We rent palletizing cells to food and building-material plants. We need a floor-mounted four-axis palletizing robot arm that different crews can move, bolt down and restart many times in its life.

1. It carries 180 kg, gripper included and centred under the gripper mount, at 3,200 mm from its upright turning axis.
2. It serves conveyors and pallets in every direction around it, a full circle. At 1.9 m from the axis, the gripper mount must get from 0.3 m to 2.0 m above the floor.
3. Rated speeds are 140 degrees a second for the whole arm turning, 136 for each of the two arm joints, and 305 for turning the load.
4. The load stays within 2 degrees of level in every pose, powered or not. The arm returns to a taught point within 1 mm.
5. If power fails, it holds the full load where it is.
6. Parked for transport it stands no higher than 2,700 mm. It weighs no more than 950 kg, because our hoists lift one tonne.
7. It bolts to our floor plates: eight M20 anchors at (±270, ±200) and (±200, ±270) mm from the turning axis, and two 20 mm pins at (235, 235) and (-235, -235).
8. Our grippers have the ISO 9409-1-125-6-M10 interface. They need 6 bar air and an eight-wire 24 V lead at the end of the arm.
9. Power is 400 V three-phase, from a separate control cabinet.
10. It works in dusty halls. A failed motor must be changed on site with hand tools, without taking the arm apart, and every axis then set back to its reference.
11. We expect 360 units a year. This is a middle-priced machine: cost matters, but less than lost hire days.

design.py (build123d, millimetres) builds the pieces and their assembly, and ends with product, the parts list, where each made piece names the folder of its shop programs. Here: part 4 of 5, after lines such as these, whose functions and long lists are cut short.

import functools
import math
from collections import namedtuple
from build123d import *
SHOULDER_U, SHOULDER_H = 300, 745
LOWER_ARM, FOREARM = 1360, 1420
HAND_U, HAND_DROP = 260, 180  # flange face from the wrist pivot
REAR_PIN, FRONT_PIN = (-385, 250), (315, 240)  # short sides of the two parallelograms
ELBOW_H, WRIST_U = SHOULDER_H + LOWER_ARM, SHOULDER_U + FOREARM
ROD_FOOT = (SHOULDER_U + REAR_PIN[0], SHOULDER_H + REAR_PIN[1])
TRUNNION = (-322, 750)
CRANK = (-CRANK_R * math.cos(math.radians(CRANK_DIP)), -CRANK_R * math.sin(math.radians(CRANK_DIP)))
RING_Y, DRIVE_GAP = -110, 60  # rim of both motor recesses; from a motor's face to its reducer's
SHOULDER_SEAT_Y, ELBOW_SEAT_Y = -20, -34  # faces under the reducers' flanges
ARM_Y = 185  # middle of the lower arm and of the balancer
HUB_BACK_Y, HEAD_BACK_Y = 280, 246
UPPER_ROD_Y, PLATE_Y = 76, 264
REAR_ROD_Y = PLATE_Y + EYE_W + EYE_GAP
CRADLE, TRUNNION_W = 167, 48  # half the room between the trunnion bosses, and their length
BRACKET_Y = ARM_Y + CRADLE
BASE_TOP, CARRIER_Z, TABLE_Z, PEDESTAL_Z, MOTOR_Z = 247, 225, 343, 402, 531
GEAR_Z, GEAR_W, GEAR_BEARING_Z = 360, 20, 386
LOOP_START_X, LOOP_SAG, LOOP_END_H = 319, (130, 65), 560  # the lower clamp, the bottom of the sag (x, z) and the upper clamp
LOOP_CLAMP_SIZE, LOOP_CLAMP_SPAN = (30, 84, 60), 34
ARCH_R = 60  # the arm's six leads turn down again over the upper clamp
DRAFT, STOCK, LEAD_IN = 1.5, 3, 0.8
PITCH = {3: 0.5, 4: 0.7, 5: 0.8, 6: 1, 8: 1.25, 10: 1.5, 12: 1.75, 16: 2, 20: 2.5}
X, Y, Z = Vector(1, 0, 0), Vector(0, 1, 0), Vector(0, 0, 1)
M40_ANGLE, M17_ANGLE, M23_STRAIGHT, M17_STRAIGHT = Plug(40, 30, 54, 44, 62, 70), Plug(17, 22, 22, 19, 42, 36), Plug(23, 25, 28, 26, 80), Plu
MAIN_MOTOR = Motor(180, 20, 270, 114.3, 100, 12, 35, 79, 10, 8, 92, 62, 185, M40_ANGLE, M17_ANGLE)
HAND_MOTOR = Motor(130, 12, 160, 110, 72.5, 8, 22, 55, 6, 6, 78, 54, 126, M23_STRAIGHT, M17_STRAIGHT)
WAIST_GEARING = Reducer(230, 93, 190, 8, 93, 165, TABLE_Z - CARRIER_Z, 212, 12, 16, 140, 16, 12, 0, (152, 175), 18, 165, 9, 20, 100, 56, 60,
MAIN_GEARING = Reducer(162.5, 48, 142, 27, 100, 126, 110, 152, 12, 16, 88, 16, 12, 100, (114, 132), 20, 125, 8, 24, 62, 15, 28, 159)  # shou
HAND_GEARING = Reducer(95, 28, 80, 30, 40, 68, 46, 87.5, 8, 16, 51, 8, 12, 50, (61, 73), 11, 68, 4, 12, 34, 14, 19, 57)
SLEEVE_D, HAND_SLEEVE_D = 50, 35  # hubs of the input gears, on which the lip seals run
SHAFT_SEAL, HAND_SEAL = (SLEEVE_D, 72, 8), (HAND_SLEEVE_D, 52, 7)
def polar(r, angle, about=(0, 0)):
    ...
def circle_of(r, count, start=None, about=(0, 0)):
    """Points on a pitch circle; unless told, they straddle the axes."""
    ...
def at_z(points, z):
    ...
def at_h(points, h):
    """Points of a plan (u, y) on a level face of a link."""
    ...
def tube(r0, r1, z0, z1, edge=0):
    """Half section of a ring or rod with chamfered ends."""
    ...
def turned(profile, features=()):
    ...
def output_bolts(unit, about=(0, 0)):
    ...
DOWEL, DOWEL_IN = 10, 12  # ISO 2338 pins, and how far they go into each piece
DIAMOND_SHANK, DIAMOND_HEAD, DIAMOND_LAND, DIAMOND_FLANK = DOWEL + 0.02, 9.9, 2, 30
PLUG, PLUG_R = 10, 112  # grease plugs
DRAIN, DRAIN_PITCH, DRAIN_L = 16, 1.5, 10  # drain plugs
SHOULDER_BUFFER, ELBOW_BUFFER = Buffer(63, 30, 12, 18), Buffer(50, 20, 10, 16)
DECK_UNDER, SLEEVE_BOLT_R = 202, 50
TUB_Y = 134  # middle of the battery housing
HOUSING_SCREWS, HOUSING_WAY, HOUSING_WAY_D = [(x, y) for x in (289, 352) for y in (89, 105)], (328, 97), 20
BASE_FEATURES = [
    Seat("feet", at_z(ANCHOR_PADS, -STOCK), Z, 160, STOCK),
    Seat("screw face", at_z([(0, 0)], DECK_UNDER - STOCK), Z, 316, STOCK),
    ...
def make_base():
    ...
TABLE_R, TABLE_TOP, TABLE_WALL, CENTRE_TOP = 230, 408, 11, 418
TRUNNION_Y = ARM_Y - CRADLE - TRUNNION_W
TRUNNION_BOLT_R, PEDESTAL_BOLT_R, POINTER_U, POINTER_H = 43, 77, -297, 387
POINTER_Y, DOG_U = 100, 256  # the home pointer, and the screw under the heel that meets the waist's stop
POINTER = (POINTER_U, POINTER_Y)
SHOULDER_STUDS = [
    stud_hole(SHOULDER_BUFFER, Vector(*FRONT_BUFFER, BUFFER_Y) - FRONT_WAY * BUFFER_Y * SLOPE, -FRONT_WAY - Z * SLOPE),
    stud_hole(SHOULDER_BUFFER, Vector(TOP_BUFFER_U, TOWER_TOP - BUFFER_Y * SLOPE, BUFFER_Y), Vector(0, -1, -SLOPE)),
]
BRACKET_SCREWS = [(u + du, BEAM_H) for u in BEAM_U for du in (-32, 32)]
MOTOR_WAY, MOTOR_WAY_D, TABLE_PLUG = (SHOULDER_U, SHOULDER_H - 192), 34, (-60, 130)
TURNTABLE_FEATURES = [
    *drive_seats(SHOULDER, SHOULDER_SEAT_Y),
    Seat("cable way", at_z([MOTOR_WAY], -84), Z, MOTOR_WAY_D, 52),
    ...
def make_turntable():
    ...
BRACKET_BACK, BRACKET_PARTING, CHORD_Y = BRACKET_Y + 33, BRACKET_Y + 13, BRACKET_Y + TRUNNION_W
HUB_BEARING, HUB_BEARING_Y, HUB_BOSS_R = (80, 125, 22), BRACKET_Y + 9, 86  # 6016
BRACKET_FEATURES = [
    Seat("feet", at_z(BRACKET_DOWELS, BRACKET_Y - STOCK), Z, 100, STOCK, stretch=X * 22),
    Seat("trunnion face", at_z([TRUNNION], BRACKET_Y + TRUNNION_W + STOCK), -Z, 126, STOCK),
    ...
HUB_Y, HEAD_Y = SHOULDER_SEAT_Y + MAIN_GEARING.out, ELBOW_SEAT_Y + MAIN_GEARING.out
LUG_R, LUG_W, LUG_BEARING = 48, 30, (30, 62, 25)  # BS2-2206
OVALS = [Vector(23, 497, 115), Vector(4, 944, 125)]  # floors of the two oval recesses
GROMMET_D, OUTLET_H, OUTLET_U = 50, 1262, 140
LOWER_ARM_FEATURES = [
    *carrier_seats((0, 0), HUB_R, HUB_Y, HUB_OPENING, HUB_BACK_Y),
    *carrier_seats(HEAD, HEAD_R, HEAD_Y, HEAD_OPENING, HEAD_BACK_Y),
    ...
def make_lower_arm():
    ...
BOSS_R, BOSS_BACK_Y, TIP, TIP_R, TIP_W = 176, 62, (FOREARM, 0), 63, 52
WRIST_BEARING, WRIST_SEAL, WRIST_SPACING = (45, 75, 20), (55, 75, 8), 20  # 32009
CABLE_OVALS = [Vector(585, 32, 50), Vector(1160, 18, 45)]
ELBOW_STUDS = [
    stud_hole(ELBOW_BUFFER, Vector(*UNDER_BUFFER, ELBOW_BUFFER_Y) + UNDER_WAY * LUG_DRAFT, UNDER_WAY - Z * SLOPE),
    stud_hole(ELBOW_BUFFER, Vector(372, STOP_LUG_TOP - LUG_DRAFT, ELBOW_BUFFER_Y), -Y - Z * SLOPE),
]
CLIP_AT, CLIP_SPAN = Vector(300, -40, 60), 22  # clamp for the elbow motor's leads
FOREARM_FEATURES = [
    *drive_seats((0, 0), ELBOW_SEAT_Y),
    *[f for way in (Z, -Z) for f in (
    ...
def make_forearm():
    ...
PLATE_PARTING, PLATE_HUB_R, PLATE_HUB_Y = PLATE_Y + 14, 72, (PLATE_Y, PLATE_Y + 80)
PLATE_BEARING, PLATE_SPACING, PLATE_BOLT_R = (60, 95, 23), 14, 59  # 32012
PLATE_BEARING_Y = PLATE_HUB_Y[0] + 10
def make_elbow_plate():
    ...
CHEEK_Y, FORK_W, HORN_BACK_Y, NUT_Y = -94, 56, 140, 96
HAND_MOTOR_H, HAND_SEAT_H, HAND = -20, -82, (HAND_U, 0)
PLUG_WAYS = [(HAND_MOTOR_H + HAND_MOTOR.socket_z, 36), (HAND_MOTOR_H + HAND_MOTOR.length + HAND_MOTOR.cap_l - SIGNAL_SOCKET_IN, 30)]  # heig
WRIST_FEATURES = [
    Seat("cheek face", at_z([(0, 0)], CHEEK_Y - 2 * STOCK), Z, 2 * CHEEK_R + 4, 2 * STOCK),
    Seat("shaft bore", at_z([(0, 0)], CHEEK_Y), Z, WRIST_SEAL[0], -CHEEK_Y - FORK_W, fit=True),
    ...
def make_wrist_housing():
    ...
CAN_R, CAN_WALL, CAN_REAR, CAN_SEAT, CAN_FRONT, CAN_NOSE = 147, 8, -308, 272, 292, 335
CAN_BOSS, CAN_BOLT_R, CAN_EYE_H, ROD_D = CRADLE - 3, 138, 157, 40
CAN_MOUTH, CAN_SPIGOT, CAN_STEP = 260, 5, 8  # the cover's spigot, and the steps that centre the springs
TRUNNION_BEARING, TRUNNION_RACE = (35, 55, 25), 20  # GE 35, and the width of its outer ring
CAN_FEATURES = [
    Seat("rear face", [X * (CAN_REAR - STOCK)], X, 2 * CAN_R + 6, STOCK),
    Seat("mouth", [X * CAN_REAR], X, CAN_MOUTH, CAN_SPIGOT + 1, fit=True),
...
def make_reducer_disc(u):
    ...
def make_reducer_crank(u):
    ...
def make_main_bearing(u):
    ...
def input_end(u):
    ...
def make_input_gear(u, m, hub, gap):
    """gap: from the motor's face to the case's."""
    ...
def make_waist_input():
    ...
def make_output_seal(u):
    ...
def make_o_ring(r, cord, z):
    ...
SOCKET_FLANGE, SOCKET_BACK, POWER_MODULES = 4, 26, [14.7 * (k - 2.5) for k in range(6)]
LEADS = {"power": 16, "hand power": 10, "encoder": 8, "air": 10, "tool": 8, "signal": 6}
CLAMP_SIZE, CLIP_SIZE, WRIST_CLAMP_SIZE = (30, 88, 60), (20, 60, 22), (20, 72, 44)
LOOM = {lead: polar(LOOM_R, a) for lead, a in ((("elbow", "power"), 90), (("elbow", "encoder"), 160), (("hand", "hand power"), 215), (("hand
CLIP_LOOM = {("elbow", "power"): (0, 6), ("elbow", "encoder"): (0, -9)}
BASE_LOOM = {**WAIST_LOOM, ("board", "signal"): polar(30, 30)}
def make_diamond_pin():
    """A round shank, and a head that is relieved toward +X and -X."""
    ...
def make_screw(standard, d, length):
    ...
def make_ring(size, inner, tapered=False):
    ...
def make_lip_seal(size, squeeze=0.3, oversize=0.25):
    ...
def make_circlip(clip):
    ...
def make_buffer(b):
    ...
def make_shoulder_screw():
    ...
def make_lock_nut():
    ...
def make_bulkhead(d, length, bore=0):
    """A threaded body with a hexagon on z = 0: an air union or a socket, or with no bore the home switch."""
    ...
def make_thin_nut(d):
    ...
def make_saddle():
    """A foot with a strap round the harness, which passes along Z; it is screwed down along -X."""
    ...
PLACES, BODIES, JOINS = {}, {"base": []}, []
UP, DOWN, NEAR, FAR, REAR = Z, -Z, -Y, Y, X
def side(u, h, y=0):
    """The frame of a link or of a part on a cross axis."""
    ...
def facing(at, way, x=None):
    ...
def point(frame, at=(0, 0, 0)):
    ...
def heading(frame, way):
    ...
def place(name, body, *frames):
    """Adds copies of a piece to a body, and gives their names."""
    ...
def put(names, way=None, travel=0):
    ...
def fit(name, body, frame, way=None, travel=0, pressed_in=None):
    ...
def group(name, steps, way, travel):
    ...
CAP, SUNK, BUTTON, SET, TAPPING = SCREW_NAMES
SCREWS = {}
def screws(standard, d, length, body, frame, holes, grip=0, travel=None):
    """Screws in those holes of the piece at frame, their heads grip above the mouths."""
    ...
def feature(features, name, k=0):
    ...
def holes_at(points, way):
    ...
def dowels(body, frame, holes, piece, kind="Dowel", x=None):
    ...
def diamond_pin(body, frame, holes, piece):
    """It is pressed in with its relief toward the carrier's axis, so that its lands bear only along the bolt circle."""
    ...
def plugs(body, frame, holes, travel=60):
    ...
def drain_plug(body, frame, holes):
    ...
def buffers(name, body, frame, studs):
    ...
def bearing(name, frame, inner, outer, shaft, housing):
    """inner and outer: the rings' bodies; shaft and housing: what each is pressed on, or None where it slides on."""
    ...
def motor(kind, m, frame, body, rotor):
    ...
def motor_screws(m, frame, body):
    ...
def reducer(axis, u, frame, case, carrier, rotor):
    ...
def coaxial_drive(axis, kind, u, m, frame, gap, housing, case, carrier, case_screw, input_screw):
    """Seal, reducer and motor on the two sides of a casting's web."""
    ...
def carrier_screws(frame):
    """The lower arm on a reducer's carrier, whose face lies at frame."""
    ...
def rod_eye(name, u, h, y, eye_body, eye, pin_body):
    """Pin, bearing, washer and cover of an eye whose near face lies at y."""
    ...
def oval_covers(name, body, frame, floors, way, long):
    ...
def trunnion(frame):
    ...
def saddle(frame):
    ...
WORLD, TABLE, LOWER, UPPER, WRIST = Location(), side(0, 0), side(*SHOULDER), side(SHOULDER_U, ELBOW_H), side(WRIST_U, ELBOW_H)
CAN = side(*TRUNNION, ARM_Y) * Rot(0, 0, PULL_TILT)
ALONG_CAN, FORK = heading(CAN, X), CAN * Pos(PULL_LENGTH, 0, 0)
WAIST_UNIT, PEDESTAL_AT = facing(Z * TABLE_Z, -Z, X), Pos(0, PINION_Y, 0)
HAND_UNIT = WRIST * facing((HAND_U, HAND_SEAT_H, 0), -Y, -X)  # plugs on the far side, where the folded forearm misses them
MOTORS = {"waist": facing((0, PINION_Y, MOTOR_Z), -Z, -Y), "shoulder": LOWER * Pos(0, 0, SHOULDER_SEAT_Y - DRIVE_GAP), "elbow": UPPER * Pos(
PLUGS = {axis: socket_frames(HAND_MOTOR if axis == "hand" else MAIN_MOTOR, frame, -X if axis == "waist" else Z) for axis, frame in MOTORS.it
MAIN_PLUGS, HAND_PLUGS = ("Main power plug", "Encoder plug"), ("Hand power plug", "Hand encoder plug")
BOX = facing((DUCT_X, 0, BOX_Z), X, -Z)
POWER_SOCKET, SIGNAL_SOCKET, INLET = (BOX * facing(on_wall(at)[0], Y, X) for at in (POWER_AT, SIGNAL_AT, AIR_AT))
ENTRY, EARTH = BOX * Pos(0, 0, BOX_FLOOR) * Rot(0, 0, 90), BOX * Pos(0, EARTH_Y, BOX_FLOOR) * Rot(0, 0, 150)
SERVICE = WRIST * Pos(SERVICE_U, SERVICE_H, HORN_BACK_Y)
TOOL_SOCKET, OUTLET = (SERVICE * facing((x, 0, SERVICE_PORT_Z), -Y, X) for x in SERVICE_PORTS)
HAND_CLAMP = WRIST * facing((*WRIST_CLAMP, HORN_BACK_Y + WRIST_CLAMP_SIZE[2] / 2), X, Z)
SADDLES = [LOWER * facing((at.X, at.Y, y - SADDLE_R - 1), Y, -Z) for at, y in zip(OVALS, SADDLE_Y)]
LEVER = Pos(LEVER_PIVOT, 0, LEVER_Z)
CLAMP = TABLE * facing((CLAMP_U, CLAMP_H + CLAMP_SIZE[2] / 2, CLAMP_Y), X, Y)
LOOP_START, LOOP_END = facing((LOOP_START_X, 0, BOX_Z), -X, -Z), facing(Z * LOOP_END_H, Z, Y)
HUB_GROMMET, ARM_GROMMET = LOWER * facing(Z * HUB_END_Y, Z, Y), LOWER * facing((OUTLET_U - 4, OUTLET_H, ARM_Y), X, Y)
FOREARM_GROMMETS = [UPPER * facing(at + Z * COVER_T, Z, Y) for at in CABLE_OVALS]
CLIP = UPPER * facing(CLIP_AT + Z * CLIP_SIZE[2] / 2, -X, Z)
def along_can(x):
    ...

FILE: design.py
def order_of_assembly():
    # Screws in metal go in with thread locker, all but the earth screw; it is not drawn
    # Grease plugs, the heads of the screws in the input gears, and the faces of carriers, pedestal and connector box get liquid gasket; it is not drawn
    base, table, lower, fore, wrist, bracket = BASE_FEATURES, TURNTABLE_FEATURES, LOWER_ARM_FEATURES, FOREARM_FEATURES, WRIST_FEATURES, BRACKET_FEATURES
    far_trunnion = side(*TRUNNION, BRACKET_Y + TRUNNION_W) * Rot(180, 0, 0)
    plate_end, plate_cap, wrist_cap = UPPER * Pos(0, 0, STUB_END_Y + WASHER_T) * Rot(180, 0, 0), UPPER * Pos(0, 0, PLATE_HUB_Y[1]) * Rot(180, 0, 0), WRIST * Pos(0, 0, HORN_BACK_Y + 2) * Rot(180, 0, 0)
    fork_pin = FORK * Pos(0, 0, FORK_HALF) * Rot(180, 0, 0)
    return [
        fit("Base", "base", WORLD),
        *group("cable sleeve", [fit("Cable sleeve", "base", WORLD), {**fit("Sleeve O-ring", "base", WORLD), "in_place": "opened"}], DOWN, 440),
        screws(CAP, 6, 16, "base", WORLD, feature(base, "sleeve screws"), 8, 230),
        diamond_pin("base", WORLD, feature(base, "carrier dowel"), "Base-1"),
        drain_plug("base", WORLD, feature(base, "grease drain")),
        dowels("base", WORLD, feature(base, "stop dowels"), "Base-1"),
        fit("Stop block", "base", WORLD, UP, 40),
        screws(CAP, 12, 100, "base", WORLD, feature(STOP_BLOCK_FEATURES, "screws")),
        fit("Stop lever", "stop lever", LEVER, UP, 40),
        fit("Shoulder screw", "base", LEVER * Pos(0, 0, -LEVER_PIN[2]), UP, 70),
        *battery_steps(),
        # axis 1
        *group("turntable", [
            fit("Turntable", "turntable", TABLE),
            fit("Sleeve seal", "turntable", facing(Z * (GEAR_BEARING_Z + 25), -Z), DOWN, 90, "Turntable-1"),
            *group("waist gearing", [
                put(reducer("Waist", WAIST_GEARING, WAIST_UNIT, "turntable", "base", "centre gear") + place("Waist input bearing", "base", WAIST_UNIT * Pos(0, 0, input_end(WAIST_GEARING) + 2))),
                fit("Centre gear", "centre gear", WORLD, UP, 60),
                screws(CAP, 6, 20, "centre gear", WORLD, CENTRE_GEAR_HOLES[1]),
                put(bearing("Gear bearing", Pos(0, 0, GEAR_BEARING_Z), "centre gear", "turntable", "Waist input gear-1", None), UP, 30),
            ], DOWN, 90),
            screws(CAP, 12, 100, "turntable", TABLE, feature(table, "waist screws"), WAIST_GEARING.case - WAIST_COUNTERBORE),
            # the pinion turns freely until its motor is on, and so finds the gear's teeth
            *group("pedestal", [
                fit("Motor pedestal", "turntable", PEDESTAL_AT),
                *group("pinion", [
                    fit("Waist pinion", "waist rotor", PEDESTAL_AT * Rot(0, 0, -90)),
                    drain_plug("waist rotor", PEDESTAL_AT, PINION_HOLES[1]),
                    put(bearing("Pinion bearing", PEDESTAL_AT * Pos(0, 0, PINION_BEARING_Z), "waist rotor", "turntable", "Waist pinion-1", "Motor pedestal-1"), UP, 110),
                    fit("Pinion circlip", "waist rotor", PEDESTAL_AT * Pos(0, 0, PINION_CLIP_Z), UP, 90),
                ], UP, 190),
                fit("Pedestal circlip", "turntable", PEDESTAL_AT * Pos(0, 0, PINION_CLIP_Z), UP, 120),
                fit("Pinion seal", "turntable", PEDESTAL_AT * facing(Z * (PINION_SEAL_Z + 8), -Z), UP, 130, "Motor pedestal-1"),
            ], UP, 70),
            screws(CAP, 8, 25, "turntable", TABLE, feature(table, "pedestal screws"), PEDESTAL_FOOT - PEDESTAL_Z, 150),
            motor("Main", MAIN_MOTOR, MOTORS["waist"], "turntable", "waist rotor"),
            motor_screws(MAIN_MOTOR, MOTORS["waist"], "turntable"),
            screws(CAP, 20, 40, "turntable", TABLE, feature(table, "dog")),
            plugs("turntable", TABLE, feature(table, "grease plug")._replace(at=at_h([TABLE_PLUG], TABLE_TOP - 3))),
            screws(SET, 12, 60, "turntable", TABLE, holes_at(at_h([POINTER], TABLE_Z - 1), Y), travel=70),
            fit("Pointer nut", "turntable", Pos(-POINTER_U, POINTER_Y, POINTER_H - 6), DOWN, 50),
        ], UP, 220),
        screws(CAP, 16, 50, "base", WORLD, holes_at(at_z(output_bolts(WAIST_GEARING), DECK_UNDER), Z), travel=260),
        fit("Loop stay", "turntable", TABLE, FAR, 80),
        screws(CAP, 6, 16, "turntable", TABLE, feature(table, "stay screws"), STAY_T),
        # axis 2
        plugs("turntable", TABLE, feature(table, "grease plugs")),
        *coaxial_drive("Shoulder", "Main", MAIN_GEARING, MAIN_MOTOR, LOWER * Pos(0, 0, SHOULDER_SEAT_Y), DRIVE_GAP, "Turntable-1", "turntable", "lower arm", 70, 65),
        *buffers("Stop buffer", "turntable", TABLE, SHOULDER_STUDS),
        *group("lower arm", [
            fit("Lower arm", "lower arm", LOWER),
            put(bearing("Lug bearing", LOWER * Pos(*CRANK, ARM_Y - LUG_BEARING[2] / 2 + 0.5), "piston", "lower arm", None, "Lower arm-1"), FAR, 60),
            *(diamond_pin("lower arm", LOWER, feature(lower, "carrier dowel", k), "Lower arm-1") for k in (0, 1)),
            *(drain_plug("lower arm", LOWER, feature(lower, "grease drain", k)) for k in (0, 1)),
            *(step for frame in SADDLES for step in saddle(frame)),
        ], FAR, 120),
        *carrier_screws(LOWER * Pos(0, 0, HUB_Y)),
        *group("hub cover", [
            fit("Hub cover", "lower arm", LOWER),
            put(bearing("Hub bearing", LOWER * Pos(0, 0, HUB_BEARING_Y), "lower arm", "turntable", "Hub cover-1", None), FAR, 40),
            fit("Hub circlip", "lower arm", LOWER * Pos(0, 0, HUB_CLIP_Y), FAR, 20),
        ], FAR, 30),
        screws(CAP, 8, 25, "lower arm", LOWER, HUB_COVER_HOLES[0]),
        # axis 3
        *group("forearm", [
            fit("Forearm", "forearm", UPPER),
            plugs("forearm", UPPER, feature(fore, "grease plugs")),
            *buffers("Elbow buffer", "forearm", UPPER, ELBOW_STUDS),
            *coaxial_drive("Elbow", "Main", MAIN_GEARING, MAIN_MOTOR, UPPER * Pos(0, 0, ELBOW_SEAT_Y), DRIVE_GAP, "Forearm-1", "forearm", "lower arm", 70, 65),
            put(bearing("Wrist bearing", WRIST * Pos(0, 0, -RACE_Y), "wrist", "forearm", None, "Forearm-1"), NEAR, 50),
            fit("Wrist spacer", "wrist", WRIST * Pos(0, 0, -WRIST_SPACING), FAR, 90),
            put(bearing("Wrist bearing", WRIST * Pos(0, 0, RACE_Y) * Rot(180, 0, 0), "wrist", "forearm", None, "Forearm-1"), FAR, 50),
            *(fit("Wrist seal", "forearm", WRIST * facing(way * (TIP_W - 2), -way), heading(WRIST, way), 30, "Forearm-1") for way in (Z, -Z)),
        ], NEAR, 80),
        *carrier_screws(UPPER * Pos(0, 0, HEAD_Y)),
        fit("Elbow stub", "lower arm", UPPER, FAR, 40),
        screws(SUNK, 8, 30, "lower arm", UPPER, ELBOW_STUB_HOLES[0]),
        *group("elbow plate", [
            fit("Elbow plate", "elbow plate", UPPER),
            put(bearing("Plate bearing", UPPER * Pos(0, 0, PLATE_BEARING_Y), "lower arm", "elbow plate", None, "Elbow plate-1"), NEAR, 50),
            fit("Plate seal", "elbow plate", UPPER * Pos(0, 0, PLATE_HUB_Y[0] + 1), NEAR, 30, "Elbow plate-1"),
            fit("Plate spacer", "lower arm", UPPER * Pos(0, 0, PLATE_BEARING_Y + PLATE_BEARING[2]), FAR, 70),
            put(bearing("Plate bearing", UPPER * Pos(0, 0, STUB_END_Y) * Rot(180, 0, 0), "lower arm", "elbow plate", None, "Elbow plate-1"), FAR, 50),
        ], FAR, 240),
        fit("Plate washer", "lower arm", plate_end, FAR, 30),
        screws(SUNK, 12, 30, "lower arm", plate_end, holes_at([Z * 0], Z)),
        fit("Plate cap", "elbow plate", plate_cap, FAR, 30),
        screws(SUNK, 5, 16, "elbow plate", plate_cap, PLATE_CAP_HOLES[0]),
        # axis 4
        *group("wrist", [
            fit("Wrist housing", "wrist", WRIST),
            plugs("wrist", WRIST, feature(wrist, "grease plug")),
            *coaxial_drive("Hand", "Hand", HAND_GEARING, HAND_MOTOR, HAND_UNIT, HAND_MOTOR_H - HAND_SEAT_H, "Wrist housing-1", "wrist", "flange", 45, 40),
            *group("flange", [fit("Tool flange", "flange", HAND_UNIT), diamond_pin("flange", HAND_UNIT, feature(TOOL_FLANGE_HOLES, "carrier dowel"), "Tool flange-1"), plugs("flange", HAND_UNIT, feature(TOOL_FLANGE_HOLES, "grease drain"))], DOWN, 40),
            screws(CAP, HAND_GEARING.out_bolt, 40, "flange", HAND_UNIT, TOOL_FLANGE_HOLES[1]),
            fit("Service bracket", "wrist", SERVICE, FAR, 30),
            screws(CAP, 6, 12, "wrist", WRIST, feature(wrist, "service screws"), SERVICE_T),
            *(step for name, frame in (("Air outlet", OUTLET), ("Tool socket", TOOL_SOCKET)) for step in (fit(name, "wrist", frame, DOWN, 40), fit("Union nut", "wrist", frame * Pos(0, 0, -SERVICE_T - 8), UP, 30))),
        ], -X, 160),
        fit("Wrist shaft", "wrist", WRIST, NEAR, 240),
        screws(CAP, 6, 16, "wrist", WRIST, WRIST_SHAFT_HOLES[1]),
        fit("Wrist sleeve", "wrist", WRIST, FAR, 120),
        fit("Lock nut", "wrist", WRIST * Pos(0, 0, NUT_Y + 1), FAR, 60),
        fit("Wrist cap", "wrist", wrist_cap, FAR, 30),
        screws(SUNK, 5, 16, "wrist", wrist_cap, WRIST_CAP_HOLES[0]),
        # the balancer, closed in a press; the jack screws that hold its piston out until the fork is pinned are left out
        *group("balancer", [
            fit("Balancer housing", "balancer", CAN),
            fit("Rod bush", "balancer", along_can(CAN_NOSE - 50), ALONG_CAN, 70, "Balancer housing-1"),
            *(put(bearing("Trunnion bearing", CAN * facing(way * (CAN_BOSS - TRUNNION_RACE / 2), way), "turntable", "balancer", None, "Balancer housing-1"), heading(CAN, way), 40) for way in (Z, -Z)),
            fit("Lifting eye", "balancer", CAN * facing(Y * CAN_EYE_H, Y, X), heading(CAN, Y), 40),
            *(fit(name, "balancer", along_can(CAN_SEAT - spring.end) * Rot(180, 0, 0), -ALONG_CAN, 620) for name, spring in SPRINGS.items()),
            *group("piston", [
                fit("Piston", "piston", along_can(PISTON_X)),
                fit("Pull rod", "piston", along_can(ROD_REAR), ALONG_CAN, 30),
                fit("Rod washer", "piston", along_can(PISTON_X + PISTON_SCREW_Z - ROD_WASHER[2]), -ALONG_CAN, 290),
                screws(CAP, 20, 60, "piston", along_can(PISTON_X), holes_at([Z * PISTON_SCREW_Z], Z), ROD_WASHER[2], 330),
                fit("Guide bush", "piston", along_can(PISTON_X + PISTON_BACK), -ALONG_CAN, 50, "Piston-1"),
            ], -ALONG_CAN, 690),
            fit("Fork", "piston", FORK, ALONG_CAN, 30),
            screws(CAP, 20, 55, "piston", FORK, holes_at([X * (FORK_THROAT - 20)], -X), travel=180),
            *group("balancer cover", [
                fit("Balancer cover", "balancer", along_can(CAN_REAR - CAN_COVER_T) * Rot(0, 0, 90)),
                fit("Guide rod", "balancer", along_can(CAN_REAR + CAN_SPIGOT - GUIDE_SEAT), ALONG_CAN, 30),
                screws(CAP, 12, 30, "balancer", along_can(CAN_REAR + CAN_SPIGOT - GUIDE_SEAT), GUIDE_END[0], CAN_COVER_TOP - GUIDE_SEAT),
            ], -ALONG_CAN, 260),
            screws(BUTTON, 8, 20, "balancer", CAN, feature(CAN_FEATURES, "cover screws"), CAN_COVER_T),
        ], -ALONG_CAN, 620),
        fit("Fork pin", "piston", fork_pin, FAR, 150),
        screws(SUNK, 5, 16, "piston", fork_pin, FORK_PIN_HOLES[0]),
        *trunnion(side(*TRUNNION, TRUNNION_Y)),
        dowels("turntable", TABLE, feature(table, "bracket dowels"), "Turntable-1"),
        *group("rod bracket", [
            fit("Rod bracket", "turntable", TABLE),
            fit("Harness guard", "turntable", side(0, 0, BRACKET_Y + STOCK - HARNESS_GUARD.thickness), NEAR, 30),
            screws(BUTTON, 6, 12, "turntable", TABLE, feature(bracket, "guard screws"), HARNESS_GUARD.thickness),
        ], FAR, 60),
        put(place("Washer", "turntable", *(side(*at, BRACKET_BACK - 3) for at in BRACKET_SCREWS)), FAR, 30),
        screws(CAP, 16, 60, "turntable", TABLE, feature(table, "bracket screws"), BRACKET_BACK - BRACKET_Y),
        *trunnion(far_trunnion),
        # the levelling rods
        fit("Rear rod", "rear rod", side(*ROD_FOOT), REAR, 200),
        *rod_eye("foot pin", *ROD_FOOT, REAR_ROD_Y, "rear rod", "Rear rod-1", "turntable"),
        *rod_eye("rear pin", ROD_FOOT[0], ROD_FOOT[1] + LOWER_ARM, PLATE_Y, "elbow plate", "Elbow plate-1", "rear rod"),
        fit("Upper rod", "upper rod", UPPER * Pos(*FRONT_PIN), UP, 150),
        *rod_eye("front pin", SHOULDER_U + FRONT_PIN[0], ELBOW_H + FRONT_PIN[1], UPPER_ROD_Y, "upper rod", "Upper rod-1", "elbow plate"),
        *rod_eye("horn pin", WRIST_U + FRONT_PIN[0], ELBOW_H + FRONT_PIN[1], UPPER_ROD_Y, "upper rod", "Upper rod-1", "wrist"),
        # Harness and covers. Each lead is made up on the bench, with its plug at one end and crimped contacts at the other. That end is drawn in
        # from the motor, through the open ovals, and its contacts clip into the base's socket; grommets and clamps are split, and close round the leads.
        fit("Upright lead bush", "turntable", side(*MOTOR_WAY, -78), NEAR, 60, "Turntable-1"),
        # the loop's clamps are closed with the waist at 0, and the leads untwisted
        fit("Upper loop clamp", "turntable", LOOP_END, FAR, 70),
        screws(CAP, 6, 70, "turntable", TABLE, feature(STAY_HOLES, "clamp screws"), LOOP_CLAMP_SIZE[2]),
        fit("Lower loop clamp", "base", LOOP_START, DOWN, 170),
        screws(CAP, 6, 70, "base", WORLD, feature(base, "loop clamp screws"), LOOP_CLAMP_SIZE[2], 180),
        fit("Harness clamp", "turntable", CLAMP, UP, 60),
        screws(CAP, 6, 70, "turntable", TABLE, feature(table, "clamp screws"), CLAMP_SIZE[2]),
        fit("Loom grommet", "lower arm", HUB_GROMMET, FAR, 30, "Hub cover-1"),
        fit("Loom grommet", "lower arm", ARM_GROMMET, -X, 30, "Lower arm-1"),
        *oval_covers("Oval cover", "lower arm", LOWER, OVALS, Z, Y),
        *oval_covers("Cable cover", "forearm", UPPER, CABLE_OVALS, -Z, X),
        *(fit("Hand grommet", "forearm", frame, FAR, 30, f"Cable cover-{k + 1}") for k, frame in enumerate(FOREARM_GROMMETS)),
        # the elbow's loop is clamped with the elbow at -20, its leads untwisted and coiled away from the arm
        fit("Lead clamp", "forearm", CLIP, FAR, 30),
        screws(CAP, 6, 30, "forearm", UPPER, feature(fore, "clamp screws"), CLIP_SIZE[2]),
        fit("Wrist clamp", "wrist", HAND_CLAMP, FAR, 30),
        screws(CAP, 6, 55, "wrist", WRIST, feature(wrist, "clamp screws"), WRIST_CLAMP_SIZE[2]),
        *(fit(name, body, frame, heading(frame, Z), 25)
          for axis, body, names in (("waist", "turntable", MAIN_PLUGS), ("shoulder", "turntable", MAIN_PLUGS), ("elbow", "forearm", MAIN_PLUGS), ("hand", "wrist", HAND_PLUGS))
          for name, frame in zip(names, PLUGS[axis])),
        fit("Connector box", "base", BOX, REAR, 40),
        screws(CAP, 6, 16, "base", WORLD, feature(base, "box screws"), BOX_FLOOR, 130),
        fit("Earth terminal", "base", EARTH, REAR, 120),
        screws(CAP, 6, 16, "base", WORLD, feature(base, "earth screw"), BOX_FLOOR + 1, 130),
        fit("Entry grommet", "base", ENTRY, REAR, 120, "Connector box-1"),
        fit("Power socket", "base", POWER_SOCKET, FAR, 50),
        screws(BUTTON, 4, 12, "base", BOX, feature(BOX_FEATURES, "power socket screws"), SOCKET_FLANGE),
        fit("Signal socket", "base", SIGNAL_SOCKET, FAR, 50),
        screws(BUTTON, 5, 12, "base", BOX, feature(BOX_FEATURES, "signal socket screws"), SOCKET_FLANGE),
        fit("Air inlet", "base", INLET, FAR, 40),
        fit("Box gasket", "base", BOX * Pos(0, 0, BOX_DEEP), REAR, 30),
        fit("Box lid", "base", BOX * Pos(0, 0, BOX_DEEP + GASKET_SQUEEZED), REAR, 30),
        screws(BUTTON, 5, 12, "base", BOX, feature(BOX_FEATURES, "lid screws"), GASKET_SQUEEZED + BOX_LID.thickness),
    ]


def battery_steps():
    switch = Pos(-POINTER_U, POINTER_Y, TUB_TOP + LID_T)
    JOINS.append(["Encoder battery-1", "Battery housing-1", "snap"])
    return [
        fit("Battery housing", "base", WORLD, UP, 40),
        screws(CAP, 5, 10, "base", WORLD, feature(BASE_FEATURES, "housing screws"), TUB_WALL, 110),
        fit("Battery board", "base", Pos(BOARD_AT), UP, 90),
        screws(TAPPING, 2.9, 9.5, "base", Pos(BOARD_AT), holes_at(at_z(BOARD_SCREWS, BOARD[2]), -Z), travel=100),
        fit("Encoder battery", "base", facing(CELL_AT, Y), UP, 90),
        *group("battery lid", [fit("Battery lid", "base", Pos(0, 0, TUB_TOP)), fit("Home switch", "base", switch, UP, 60), fit("Switch nut", "base", switch * Pos(0, 0, -LID_T - 6), DOWN, 50)], UP, 60),
        screws(TAPPING, 3.9, 13, "base", WORLD, holes_at(at_z(TUB_POSTS, TUB_TOP + LID_T), -Z)),
    ]


ORDER = order_of_assembly()


def copies(name, piece):
    return [frame * piece for frame in PLACES[name]]


def screw_copies(name):
    return copies(name, make_screw(*SCREWS[name][:3]))


# ================================================================ harness
# The shoulder's loop winds from the clamp on the front beam round the rod bracket to the hub, in arcs: toward which side, and how far
SHOULDER_LOOP_R, SHOULDER_LOOP = 115, [(25, 50), (145, 45), (30, 45), (10, 45), (-10, 45), (-15, 25)]
ELBOW_LOOP_R, ELBOW_LOOP_U = 135, 525  # the elbow motor's leads turn back to their clamp in a half circle


def via(body, frame, at, way):
    """A point of a lead, in a link's frame, and the way that it runs there."""
    return [body, [round(v, 2) for v in point(frame, at)], [round(v, 4) for v in heading(frame, Vector(way).normalized())]]


def bundled(body, frame, at, way=1):
    return via(body, frame, (*at, 0), Z * way)


def station(frame, at, way, x):
    """A place of the whole bundle, in a link's frame; x keeps it from twisting."""
    way = Vector(way).normalized()
    return frame * facing(at, way, x - way * x.dot(way))


def bent(frame, r, arcs):
    """Places of a bundle that leaves frame along its Z in a chain of arcs: the start, and the middle and end of each arc."""
    places = [frame]
    for toward, angle in arcs:
        half = Rot(0, 0, toward) * Pos(r, 0) * Rot(0, angle / 2, 0) * Pos(-r, 0) * Rot(0, 0, -toward)
        places += [places[-1] * half, places[-1] * half * half]
    return places


def into_plug(body, frame, p):
    return via(body, frame, (p.tail, 0, p.reach), -X if p.tail else -Z)

def route(axis, kind):
    """From the connector box to a motor, or to the wrist's air outlet or tool socket."""
    lead, encoder, k = (axis, kind), kind == "encoder", ("waist", "shoulder", "elbow", "hand").index(axis)
    (a, b), m = BASE_LOOM[lead], HAND_MOTOR if axis == "hand" else MAIN_MOTOR
    inlet = {"air": INLET * Pos(0, 0, -20), "tool": SIGNAL_SOCKET * Pos(*polar(16, 288), -SOCKET_BACK), "encoder": SIGNAL_SOCKET * Pos(*polar(16, 72 * k), -SOCKET_BACK)}.get(kind, POWER_SOCKET * Pos(28 * k - 42, 0, -SOCKET_BACK))
    swing = [((-26, 52, 36), (0.5, -1, 0.1)), ((-11, 21, 21), (0.3, -0.7, -1))] * (kind == "air")
    points = [via("base", inlet, (0, 0, 0), -Z), *(via("base", BOX, *p) for p in swing), bundled("base", ENTRY * Pos(0, 0, -5), (a, -b), -1)]
    faces = [Pos(0, 0, way * LOOP_CLAMP_SIZE[0] / 2) for way in (-1, 1)]
    points += [bundled("base", LOOP_START * Rot(0, 0, -90) * face, (a, b)) for face in faces]
    points.append(bundled("base", facing((LOOP_SAG[0], 0, LOOP_SAG[1]), -X, Y), (a, b)))  # nothing holds the leads here: the sag is their slack
    points += [bundled("turntable", LOOP_END * face, (a, b)) for face in faces]
    end = into_plug({"elbow": "forearm", "hand": "wrist"}.get(axis, "turntable"), PLUGS[axis][encoder], m.signal if encoder else m.power)
    if axis == "waist":
        rise = [((18, 670, -44), Y), ((-72, 790, -44), Y)] if encoder else [((5, 640, -24), Y), ((-17, 694, -24), (-1, 1, 0)), ((-94, 716, -22), -X), ((-135, 716, -39), (-1, 0, -1))]
        return [*points, *(via("turntable", TABLE, *p) for p in rise), end]
    if axis == "shoulder":
        u, y = MOTOR_WAY[0] + (8.5 if encoder else -4.5), 72 if encoder else 54
        over_tower = [((78, 633, 60), (1, 0.8, 0.8)) if encoder else ((16, 613, 16), (1, 1.5, 0.7)), ((110, 637, y), (1, -0.3, 0)), ((225, 594, y), (1, -0.4, 0))]
        return [*points, *(via("turntable", TABLE, *p) for p in over_tower), *(via("turntable", TABLE, (u, MOTOR_WAY[1], y), -Z) for y in (-30, -90)),
                *[via("turntable", TABLE, (SHOULDER_U + 42, SHOULDER_H - 112, -265), -Z)] * encoder, end]
    round_bracket = bent(CLAMP * Pos(0, 0, CLAMP_SIZE[0] / 2), SHOULDER_LOOP_R, SHOULDER_LOOP)
    points += [bundled("turntable", LOOP_END * faces[1] * Pos(ARCH_R, 0) * Rot(0, angle, 0), (a - ARCH_R, b)) for angle in (50, 100, 150)]
    a, b = LOOM[lead]
    points += [bundled("turntable", frame, (a, b)) for frame in (station(TABLE, (30, 475, 220), (0.5, -0.5, 0.7), X), CLAMP, *round_bracket)]
    points += [bundled("lower arm", HUB_GROMMET * Pos(0, 0, z), (-a, b), -1) for z in (0, HUB_BACK_Y - HUB_END_Y)]
    points += [bundled("lower arm", frame, (a, b)) for frame in (LOWER * facing((15, 110, ARM_Y), Y, -Z), *SADDLES, LOWER * facing((15, OUTLET_H - 130, ARM_Y), Y, -Z), ARM_GROMMET * Pos(0, 0, -4))]
    if axis == "elbow":
        shift = 15 * encoder
        loop = bent(CLIP * Pos(0, 0, CLIP_AT.X - ELBOW_LOOP_U), ELBOW_LOOP_R, [(0, -90)] * 2)[::-1]
        return [*points, *(bundled("forearm", frame, CLIP_LOOM[lead]) for frame in (*loop, CLIP)), via("forearm", UPPER, (150 - shift, -125 - shift, 86), (-1, -0.8, 0)),
                *(via("forearm", UPPER, (40 + shift, -BOSS_R - 10, y), -Z) for y in (0, RING_Y + 20)), *[via("forearm", UPPER, (42, -112, -265), -Z)] * encoder, end]
    inward, outward = FOREARM_GROMMETS
    points += [bundled("forearm", UPPER * facing((445, 10, 395), X, Y), (a, b)), bundled("forearm", inward * Pos(0, 0, 200), (a, b), -1), bundled("forearm", inward * Pos(0, 0, -8), (a, b), -1)]
    points += [bundled("forearm", UPPER * facing((u, 25, -16), X, Y), (a, -b)) for u in (660, 1090)] + [bundled("forearm", outward * Pos(0, 0, -6), (a, b)), bundled("forearm", UPPER * facing((1270, 10, 190), X, Y), (a, -b))]
    points.append(bundled("wrist", HAND_CLAMP, (a, b)))
    if kind in ("air", "tool"):
        port = OUTLET if kind == "air" else TOOL_SOCKET
        return [*points, via("wrist", port, (-65, 0, -85) if kind == "air" else (-40, 0, -60), X), via("wrist", port, (0, 0, -20), Z)]
    return [*points, via("wrist", WRIST, (HAND_U - 38, PLUG_WAYS[encoder][0] - 45, 205 - 15 * encoder), (0.7, 1, 0)), end]


def cable(d, through, finish="black rubber"):
    return {"d": d, "finish": finish, "through": through}


def base_leads():
    """The home switch and the cell to the battery board, the board to the signal socket, and the power socket to earth."""
    a, b = BASE_LOOM["board", "signal"]
    cell, switch, lead = (Vector(BOARD_AT) + Vector(*at, 9) for at in (CELL_PLUG, SWITCH_PLUG, LEAD_PLUG))
    return [
        cable(4, [via("base", WORLD, (-POINTER_U, POINTER_Y, TUB_TOP + LID_T - 40), -Z), via("base", WORLD, (318, TUB_Y - 16, 284), (1, 1, 0.1)), via("base", WORLD, (348, TUB_Y + 14, 286), (1, 0.4, 0)), via("base", WORLD, switch, -Z)]),
        cable(3, [via("base", WORLD, CELL_AT, -Y), via("base", WORLD, (CELL_AT[0] + 14, CELL_AT[1] - 10, 270), (1, 0, 0.8)), via("base", WORLD, (350, TUB_Y - 12, 282), (1, 0.6, 0)), via("base", WORLD, cell, -Z)], "red plastic"),
        cable(LEADS["signal"], [via("base", WORLD, lead, Z), via("base", WORLD, (365, TUB_Y - 14, 310), (-1, -0.6, 0)), via("base", WORLD, (*HOUSING_WAY, 262), -Z), via("base", WORLD, (*HOUSING_WAY, 215), -Z), via("base", WORLD, (342, 56, 114), (0.15, -1, -0.4)), bundled("base", ENTRY * Pos(0, 0, -5), (a, -b)), via("base", SIGNAL_SOCKET, (0, 0, -SOCKET_BACK), Z)]),
        cable(5, [via("base", EARTH, (20, 0, 3.5), X), via("base", BOX, (-70, -10, 50), Y), via("base", POWER_SOCKET, (-48, 10, -SOCKET_BACK), Z)], "green plastic"),
    ]


# ================================================================ pieces
BLUE, BLACK, MOTOR_BLACK = "#4593cf paint", "#34322d paint", "#26272a paint"
IRON, DUCTILE, A356, ALLOY, C45, ALUMINIUM = "cast iron", "ductile iron", "aluminium A356", "alloy steel 42CrMo4", "steel C45", "aluminium 6061-T6"


def thread(male, d, start, end, pitch=None):
    return {"male": male, "d": d, "pitch": pitch or PITCH[d], "from": list(start), "to": list(end)}


def tapped(points, way, d, depth):
    return [thread(False, d, p, p + way * depth) for p in points]


def bought(name, finish="steel", grams=None, material=None, **more):
    return {"bought": name, "finish": finish, **({"grams": grams} if grams else {}), **({"material": material} if material else {}), **more}


def plug_thread(p, male, at=Vector(), way=Z, start=None):
    return thread(male, p.thread, at + way * (start or nut_start(p)), at + way * p.socket, 1.5 if p.thread > 23 else 1)


def plug_piece(name, p, grams):
    return bought(name, MOTOR_BLACK, grams, threads=[plug_thread(p, False)])


def buffer_piece(b, grams):
    return bought(f"polyurethane stop buffer {b.d} x {b.height} on a steel plate with M{b.stud} stud", "black plastic", grams, threads=[thread(True, b.stud, (0, 0, 0), (0, 0, -b.stud_l))])


def union(name, finish, grams=None):
    return bought(name, finish, grams, threads=[thread(True, UNION_D, (0, 0, 0), (0, 0, -20), 1.5)])


def motor_pieces(kind, m, name, grams):
    parts = dict(housing=MOTOR_BLACK, stator="copper", rotor="steel", bearing="steel", brake="blackened steel", encoder="green plastic", cap=MOTOR_BLACK)
    pieces = {f"{kind} motor {part}": bought(name, finish, g) for (part, finish), g in zip(parts.items(), grams)}
    pieces[f"{kind} motor rotor"]["threads"] = tapped([Z * m.shaft_l], -Z, m.end_tap, 22)
    for part, p, at in (("housing", m.power, power_socket(m)), ("cap", m.signal, encoder_socket(m))):
        pieces[f"{kind} motor {part}"]["threads"] = [plug_thread(p, True, at, -Y, 5)]
    return pieces


def reducer_pieces(axis, u, name, grams, case_finish):
    parts = {"reducer case": case_finish, "reducer carrier": "steel", "input gear": "blackened steel", "main bearing": "steel", "cycloid disc": "blackened steel", "crankshaft": "steel", "output seal": "brown rubber", "O-ring": "black rubber"}
    pieces = {f"{axis} {part}": bought(name, finish, g, "rubber FKM" if "rubber" in finish else None) for (part, finish), g in zip(parts.items(), grams)}
    pieces[f"{axis} reducer carrier"]["threads"] = tapped(at_z(output_bolts(u), u.out), -Z, u.out_bolt, output_thread(u))
    return pieces


WAIST_REDUCER = "hollow cycloidal reducer size 320C, 35.6:1, 3136 N m"
MADE = {
    "Base": (IRON, BLACK), "Turntable": (DUCTILE, BLUE), "Rod bracket": (A356, BLUE), "Lower arm": (A356, BLUE), "Forearm": (A356, BLUE), "Elbow plate": (A356, BLUE), "Rear rod": (A356, BLUE), "Upper rod": (A356, BLUE), "Wrist housing": (A356, BLUE),
    "Balancer housing": (A356, BLUE), "Balancer cover": (ALUMINIUM, BLUE), "Piston": (A356, "aluminium"), "Pull rod": ("hardened shaft steel", "chrome"), "Guide rod": ("hardened shaft steel", "chrome"), "Fork": (C45, "blackened steel"), "Fork pin": (ALLOY, "blackened steel"),
    **{name: ("spring steel", "blackened steel") for name in SPRINGS}, "Trunnion pin": (ALLOY, BLUE), "Cable sleeve": (ALUMINIUM, "aluminium"), "Motor pedestal": (A356, BLUE),
    "Waist pinion": ("case-hardening steel 16MnCr5", "steel"), "Centre gear": ("case-hardening steel 16MnCr5", "steel"), "Eye pin": (ALLOY, "blackened steel"), "Eye washer": (C45, "blackened steel"), "Eye cover": (ALUMINIUM, BLUE),
    "Elbow stub": (DUCTILE, BLUE), "Plate spacer": (C45, "blackened steel"), "Plate washer": (C45, "blackened steel"), "Plate cap": (ALUMINIUM, BLUE), "Wrist shaft": (ALLOY, BLUE), "Wrist spacer": (C45, "blackened steel"), "Wrist sleeve": (ALLOY, "blackened steel"),
    "Wrist cap": (ALUMINIUM, BLUE), "Tool flange": (C45, BLUE), "Hub cover": (A356, BLUE), "Oval cover": ("aluminium 5052-H32", "#211f26 paint"), "Cable cover": ("aluminium 5052-H32", BLUE),
    "Connector box": (A356, BLACK), "Box lid": ("steel DC01", BLACK), "Harness guard": ("steel DC01", BLACK), "Battery housing": ("PA12", "#34322d plastic"), "Battery lid": ("aluminium 5052-H32", BLACK), "Battery board": ("FR4", "green plastic"),
    "Clamp ring": (C45, "blackened steel"), "Stop block": (ALUMINIUM, BLACK), "Stop lever": ("structural steel S355", "blackened steel"), "Box gasket": ("foam", "black rubber"), "Service bracket": ("aluminium 5052-H32", BLUE),
    "Loop stay": ("mild steel S235", BLACK),
}
BEARINGS = {
    "Eye": "double-row angular-contact bearing 3206-2RS, 30 x 62 x 23.8", "Plate": "tapered roller bearing 32012, 60 x 95 x 23", "Wrist": "tapered roller bearing 32009, 45 x 75 x 20", "Gear": "ball bearing 6820, 100 x 125 x 13", "Pinion": "ball bearing 6010, 50 x 80 x 16",
    "Hub": "ball bearing 6016-2RS, 80 x 125 x 22", "Lug": "sealed spherical roller bearing BS2-2206-2RS, 30 x 62 x 25", "Trunnion": "spherical plain bearing GE 35 UK-2RS, PTFE-lined, 35 x 55 x 25",
}
CIRCLIPS = {"Pinion circlip": "DIN 471, 50 x 2", "Pedestal circlip": "DIN 472, 80 x 2.5", "Hub circlip": "DIN 471, 80 x 2.5"}
SEALS = {"Main shaft seal": SHAFT_SEAL, "Hand shaft seal": HAND_SEAL, "Sleeve seal": (80, 100, 10), "Pinion seal": (50, 80, 8), "Wrist seal": WRIST_SEAL, "Plate seal": (72, 95, 8)}
BUSHES = {"Rod bush": (ROD_D + 0.1, 50, 50), "Guide bush": (GUIDE_D + 0.1, 50, 30)}
PIECES = {
    **{name: {"folder": name.lower().replace(" ", "_"), "material": material, "finish": finish} for name, (material, finish) in MADE.items()},
    **motor_pieces("Main", MAIN_MOTOR, "AC servo motor 180 frame, 400 V, 40 N m and 27 A at standstill, 7.5 kW at 2000 rpm, 120 N m peak, 4000 rpm at most, 1.5 N m/A, with 24 V 70 N m brake and absolute encoder", (4800, 11500, 6900, 350, 3600, 200, 300)),
    **motor_pieces("Hand", HAND_MOTOR, "AC servo motor 130 frame, 400 V, 8.3 N m and 5.4 A rated, 1.3 kW at 1500 rpm, 23 N m peak, 3000 rpm at most, with 24 V 10 N m brake and absolute encoder", (1700, 3000, 1700, 120, 1000, 200, 200)),
    **reducer_pieces("Waist", WAIST_GEARING, WAIST_REDUCER, (28000, 27000, 2800, 2200, 5800, 1100, 200, 20), BLUE),
    **reducer_pieces("Main", MAIN_GEARING, "cycloidal reducer size 500N, 159:1, 4900 N m", (15000, 24000, 900, 1800, 4600, 1400, 150, 15), "steel"),
    **reducer_pieces("Hand", HAND_GEARING, "cycloidal reducer size 40E, 57:1, 412 N m", (3200, 3400, 300, 330, 650, 160, 40, 5), BLUE),
    "Waist input bearing": bought(WAIST_REDUCER, grams=300),
    **{f"{name} bearing {ring} ring": bought(size) for name, size in BEARINGS.items() for ring in ("inner", "outer")},
    **{name: bought("rotary shaft lip seal DIN 3760 {} x {} x {}".format(*size), "brown rubber", material="rubber FKM") for name, size in SEALS.items()},
    **{name: bought("graphite-plugged bronze bush {:.0f} x {} x {}".format(*size), "bronze", material="phosphor bronze") for name, size in BUSHES.items()},
    **{name: bought(f"circlip {size}", "blackened steel", material="spring steel", flexible=True) for name, size in CIRCLIPS.items()},
    **{name: {"bought": f"{standard} {size}"} for name, (standard, _, _, size) in SCREWS.items()},
    "Dowel": {"bought": f"ISO2338 {DOWEL}x{2 * DOWEL_IN}"},
    "Diamond pin": bought(f"hardened diamond locating pin {DOWEL} p6 x {2 * DOWEL_IN}, head {DIAMOND_HEAD} h6 x {DOWEL_IN} with lands of {DIAMOND_LAND}"),
    "Washer": {"bought": "ISO7089 M16"},
    "Grease plug": {"bought": f"ISO4026 M{PLUG}x10"},
    "Drain plug": bought(f"taper plug DIN 906 M{DRAIN} x {DRAIN_PITCH}", "blackened steel", threads=[thread(True, DRAIN, (0, 0, 0), (0, 0, -DRAIN_L), DRAIN_PITCH)]),
    "Rod washer": bought("heavy washer DIN 7349, {} x {} x {}".format(*ROD_WASHER)),
    "Shoulder screw": bought("shoulder screw ISO 7379, 16 x 20, M12", "blackened steel", threads=[thread(True, 12, (0, 0, 0), (0, 0, -18))]),
    "Sleeve O-ring": bought("O-ring 75 x 2.5", "black rubber", material="rubber FKM"),
    "Lock nut": bought("self-locking shaft nut GUK 8, M40 x 1.5", threads=[thread(False, 40, (0, 0, 0), (0, 0, 14), 1.5)]),
    "Lifting eye": bought("lifting eye bolt DIN 580 M10", BLUE, threads=[thread(True, 10, (0, 0, 0), (0, 0, -17))]),
    "Stop buffer": buffer_piece(SHOULDER_BUFFER, 200),
    "Elbow buffer": buffer_piece(ELBOW_BUFFER, 100),
    "Harness clamp": bought("split cable clamp for six leads", "black plastic", material="PA6"),
    **{name: bought("split cable clamp with a slit insert for ten leads", "black plastic", material="PA6") for name in ("Lower loop clamp", "Upper loop clamp")},
    "Harness saddle": bought("cable saddle with strap for a bundle of 42", "black plastic", material="PA6"),
    "Lead clamp": bought("split cable clamp for two leads", "black plastic", material="PA6"),
    "Wrist clamp": bought("split cable clamp for four leads", "black plastic", material="PA6"),
    "Loom grommet": bought("split cable entry 50 for six leads, with strain relief", "black rubber", material="rubber NBR"),
    "Hand grommet": bought("split cable entry 50 for four leads, with strain relief", "black rubber", material="rubber NBR"),
    "Entry grommet": bought("split cable entry 84 for eleven leads, IP65, with strain relief", "black rubber", material="rubber NBR"),
    "Upright lead bush": bought("cable bush 34 x 38", "black rubber", material="rubber NBR"),
    "Earth terminal": bought("toothed ring terminal M6 for a 6 mm2 earth lead", "zinc steel", material="copper"),
    "Main power plug": plug_piece("keyed angle plug M40, 6 poles, 630 V 70 A", M40_ANGLE, 420),
    "Hand power plug": plug_piece("keyed straight plug M23, 6 poles, 630 V 28 A", M23_STRAIGHT, 120),
    "Encoder plug": plug_piece("keyed angle plug M17, 10 poles, 60 V 3 A", M17_ANGLE, 60),
    "Hand encoder plug": plug_piece("keyed straight plug M17, 10 poles, 60 V 3 A", M17_STRAIGHT, 50),
    "Power socket": bought("keyed modular socket size 24B with gasket, IP65, 9 poles of 1000 V 70 A, 12 poles of 400 V 16 A, and earth", "zinc steel", 520),
    "Signal socket": bought("keyed flange socket size 36-10 with gasket, IP65, 48 poles, used at 24 V 2 A", "zinc steel", 260),
    "Tool socket": union("keyed panel socket M12, 8 poles, 30 V 2 A", "zinc steel", 30),
    "Air inlet": union("bulkhead union M16 with seal, G3/8 to 10 mm hose", "brass"),
    "Air outlet": union("bulkhead union M16, G3/8 to 10 mm hose", "brass"),
    "Union nut": {"bought": "ISO4035 M16x1.5"},
    "Pointer nut": {"bought": "ISO4035 M12"},
    "Switch nut": {"bought": "ISO4035 M12x1"},
    "Home switch": bought("inductive proximity switch M12, 24 V 0.2 A, 4 mm", "zinc steel", 25, threads=[thread(True, 12, (0, 0, 0), (0, 0, -40), 1)]),
    "Encoder battery": bought("primary cell ER26500, 3.6 V 8.5 Ah, with fused lead and plug", "violet plastic", 55),
}
PIECES["Waist input gear"]["threads"] = tapped(at_z(circle_of(GEAR_BOLT_R, 8), TABLE_Z - GEAR_Z), Z, 6, 8)


def hinge(name, on, moves, frame, axis, **more):
    return {"name": name, "type": "hinge", "on": on, "moves": moves, "at": [round(v, 3) for v in frame.position], "axis": list(axis), **more}


def pin(a, b, frame):
    return {"between": [a, b], "at": [round(v, 3) for v in frame.position], "axis": list(Y)}


def drive(joint, kind, k, rated, peak, speed):
    return {"joint": joint, "by": [f"{kind} motor stator-{k}", f"{kind} motor rotor-{k}"], "rated": rated, "peak": peak, "speed": speed, "brake": True}


def geared(follows, joint, kind, ratio, k=1):
    return {"follows": follows, "drive": joint, "ratio": ratio, "between": [f"{kind} input gear-{k}", f"{kind} crankshaft-{3 * k - 2}"], "unit": True}


if __name__ == "__main__":
    assembly = Compound(children=[
        *copies("Base", make_base()),  # Base
        *copies("Cable sleeve", make_cable_sleeve()),  # Cable sleeve
        *copies("Sleeve O-ring", make_o_ring(GROOVE_R + 1, CORD, sum(GROOVE) / 2)),  # Sleeve O-ring
        *copies("Dowel", turned(tube(0, DOWEL / 2, 0, 2 * DOWEL_IN, 1))),  # Dowel
        *copies("Diamond pin", make_diamond_pin()),  # Diamond pin
        *copies("Grease plug", make_screw(SET, PLUG, 10)),  # Grease plug
        *copies("Drain plug", make_screw(SET, DRAIN, DRAIN_L)),  # Drain plug
        *copies("Stop block", make_stop_block()),  # Stop block
        *copies("Stop lever", make_stop_lever()),  # Stop lever
        *copies("Shoulder screw", make_shoulder_screw()),  # Shoulder screw
        *copies("Battery housing", make_battery_housing()),  # Battery housing
        *copies("Battery board", make_battery_board()),  # Battery board
        *copies("Encoder battery", turned(tube(0, CELL_D / 2, 0, CELL_L, 1))),  # Encoder battery
        *copies("Battery lid", make_battery_lid()),  # Battery lid
        *copies("Home switch", make_bulkhead(12, 40)),  # Home switch
        *copies("Switch nut", make_thin_nut(12)),  # Switch nut
        *copies("Turntable", make_turntable()),  # Turntable
        *copies("Sleeve seal", make_lip_seal(SEALS["Sleeve seal"])),  # Sleeve seal
        *copies("Gear bearing inner ring", make_ring(GEAR_BEARING, inner=True)),  # Gear bearing inner ring
        *copies("Gear bearing outer ring", make_ring(GEAR_BEARING, inner=False)),  # Gear bearing outer ring
        *copies("Motor pedestal", make_motor_pedestal()),  # Motor pedestal
        *copies("Waist pinion", make_waist_pinion()),  # Waist pinion
        *copies("Pinion bearing inner ring", make_ring(PINION_BEARING, inner=True)),  # Pinion bearing inner ring
        *copies("Pinion bearing outer ring", make_ring(PINION_BEARING, inner=False)),  # Pinion bearing outer ring
        *copies("Pinion circlip", make_circlip(PINION_CLIP)),  # Pinion circlip
        *copies("Pedestal circlip", make_circlip(PEDESTAL_CLIP)),  # Pedestal circlip
        *copies("Pinion seal", make_lip_seal(SEALS["Pinion seal"])),  # Pinion seal
        *copies("Main motor housing", make_motor_housing(MAIN_MOTOR)),  # Main motor housing
        *copies("Main motor stator", make_motor_stator(MAIN_MOTOR)),  # Main motor stator
        *copies("Main motor brake", make_motor_brake(MAIN_MOTOR)),  # Main motor brake
        *copies("Main motor encoder", make_motor_encoder(MAIN_MOTOR)),  # Main motor encoder
        *copies("Main motor cap", make_motor_cap(MAIN_MOTOR)),  # Main motor cap
        *copies("Main motor bearing", make_motor_bearing(MAIN_MOTOR)),  # Main motor bearing
        *copies("Main motor rotor", make_motor_rotor(MAIN_MOTOR)),  # Main motor rotor
        *copies("Waist reducer case", make_reducer_case(WAIST_GEARING)),  # Waist reducer case
        *copies("Waist reducer carrier", make_reducer_carrier(WAIST_GEARING)),  # Waist reducer carrier
        *copies("Waist input gear", make_waist_input()),  # Waist input gear
        *copies("Waist main bearing", make_main_bearing(WAIST_GEARING)),  # Waist main bearing
        *copies("Waist cycloid disc", make_reducer_disc(WAIST_GEARING)),  # Waist cycloid disc
        *copies("Waist crankshaft", make_reducer_crank(WAIST_GEARING)),  # Waist crankshaft
        *copies("Waist output seal", make_output_seal(WAIST_GEARING)),  # Waist output seal
        *copies("Waist O-ring", make_o_ring(WAIST_GEARING.pilot - 0.8, 2, -5)),  # Waist O-ring
        *copies("Waist input bearing", turned(tube(50, WAIST_GEARING.hollow, 0, 13, 0.8))),  # Waist input bearing
        *copies("Centre gear", make_centre_gear()),  # Centre gear
        *copies("Pointer nut", make_thin_nut(12)),  # Pointer nut
        *copies("Main shaft seal", make_lip_seal(SEALS["Main shaft seal"])),  # Main shaft seal
        *copies("Main reducer case", make_reducer_case(MAIN_GEARING)),  # Main reducer case
        *copies("Main reducer carrier", make_reducer_carrier(MAIN_GEARING)),  # Main reducer carrier
        *copies("Main input gear", make_input_gear(MAIN_GEARING, MAIN_MOTOR, SLEEVE_D, DRIVE_GAP)),  # Main input gear
        *copies("Main main bearing", make_main_bearing(MAIN_GEARING)),  # Main main bearing
        *copies("Main cycloid disc", make_reducer_disc(MAIN_GEARING)),  # Main cycloid disc
        *copies("Main crankshaft", make_reducer_crank(MAIN_GEARING)),  # Main crankshaft
        *copies("Main output seal", make_output_seal(MAIN_GEARING)),  # Main output seal
        *copies("Main O-ring", make_o_ring(MAIN_GEARING.pilot - 0.8, 2, -5)),  # Main O-ring
        *copies("Stop buffer", make_buffer(SHOULDER_BUFFER)),  # Stop buffer
        *copies("Lower arm", make_lower_arm()),  # Lower arm
        *copies("Lug bearing inner ring", make_ring(LUG_BEARING, inner=True)),  # Lug bearing inner ring
        *copies("Lug bearing outer ring", make_ring(LUG_BEARING, inner=False)),  # Lug bearing outer ring
        *copies("Harness saddle", make_saddle()),  # Harness saddle
        *copies("Clamp ring", make_clamp_ring()),  # Clamp ring
        *copies("Hub cover", make_hub_cover()),  # Hub cover
        *copies("Hub bearing inner ring", make_ring(HUB_BEARING, inner=True)),  # Hub bearing inner ring
        *copies("Hub bearing outer ring", make_ring(HUB_BEARING, inner=False)),  # Hub bearing outer ring
        *copies("Hub circlip", make_circlip(HUB_CLIP)),  # Hub circlip
        *copies("Forearm", make_forearm()),  # Forearm
        *copies("Elbow buffer", make_buffer(ELBOW_BUFFER)),  # Elbow buffer
        *copies("Wrist bearing inner ring", make_ring(WRIST_BEARING, inner=True, tapered=True)),  # Wrist bearing inner ring
        *copies("Wrist bearing outer ring", make_ring(WRIST_BEARING, inner=False, tapered=True)),  # Wrist bearing outer ring
        *copies("Wrist spacer", make_wrist_spacer()),  # Wrist spacer
        *copies("Wrist seal", make_lip_seal(SEALS["Wrist seal"])),  # Wrist seal
        *copies("Elbow stub", make_elbow_stub()),  # Elbow stub
        *copies("Elbow plate", make_elbow_plate()),  # Elbow plate
        *copies("Plate bearing inner ring", make_ring(PLATE_BEARING, inner=True, tapered=True)),  # Plate bearing inner ring
        *copies("Plate bearing outer ring", make_ring(PLATE_BEARING, inner=False, tapered=True)),  # Plate bearing outer ring
        *copies("Plate seal", make_lip_seal(SEALS["Plate seal"])),  # Plate seal
        *copies("Plate spacer", make_plate_spacer()),  # Plate spacer
        *copies("Plate washer", make_plate_washer()),  # Plate washer
        *copies("Plate cap", make_plate_cap()),  # Plate cap
        *copies("Wrist housing", make_wrist_housing()),  # Wrist housing
        *copies("Hand shaft seal", make_lip_seal(SEALS["Hand shaft seal"])),  # Hand shaft seal
        *copies("Hand reducer case", make_reducer_case(HAND_GEARING)),  # Hand reducer case
        *copies("Hand reducer carrier", make_reducer_carrier(HAND_GEARING)),  # Hand reducer carrier
        *copies("Hand input gear", make_input_gear(HAND_GEARING, HAND_MOTOR, HAND_SLEEVE_D, HAND_MOTOR_H - HAND_SEAT_H)),  # Hand input gear
        *copies("Hand main bearing", make_main_bearing(HAND_GEARING)),  # Hand main bearing
        *copies("Hand cycloid disc", make_reducer_disc(HAND_GEARING)),  # Hand cycloid disc
        *copies("Hand crankshaft", make_reducer_crank(HAND_GEARING)),  # Hand crankshaft
        *copies("Hand output seal", make_output_seal(HAND_GEARING)),  # Hand output seal
        *copies("Hand O-ring", make_o_ring(HAND_GEARING.pilot - 0.8, 2, -5)),  # Hand O-ring
        *copies("Hand motor housing", make_motor_housing(HAND_MOTOR)),  # Hand motor housing
        *copies("Hand motor stator", make_motor_stator(HAND_MOTOR)),  # Hand motor stator
        *copies("Hand motor brake", make_motor_brake(HAND_MOTOR)),  # Hand motor brake
        *copies("Hand motor encoder", make_motor_encoder(HAND_MOTOR)),  # Hand motor encoder
        *copies("Hand motor cap", make_motor_cap(HAND_MOTOR)),  # Hand motor cap
        *copies("Hand motor bearing", make_motor_bearing(HAND_MOTOR)),  # Hand motor bearing
        *copies("Hand motor rotor", make_motor_rotor(HAND_MOTOR)),  # Hand motor rotor
        *copies("Tool flange", make_tool_flange()),  # Tool flange
        *copies("Service bracket", make_service_bracket()),  # Service bracket
        *copies("Air outlet", make_bulkhead(UNION_D, 20, 8)),  # Air outlet
        *copies("Tool socket", make_bulkhead(UNION_D, 20, 11)),  # Tool socket
        *copies("Union nut", make_thin_nut(UNION_D)),  # Union nut
        *copies("Wrist shaft", make_wrist_shaft()),  # Wrist shaft
        *copies("Wrist sleeve", make_wrist_sleeve()),  # Wrist sleeve
        *copies("Lock nut", make_lock_nut()),  # Lock nut
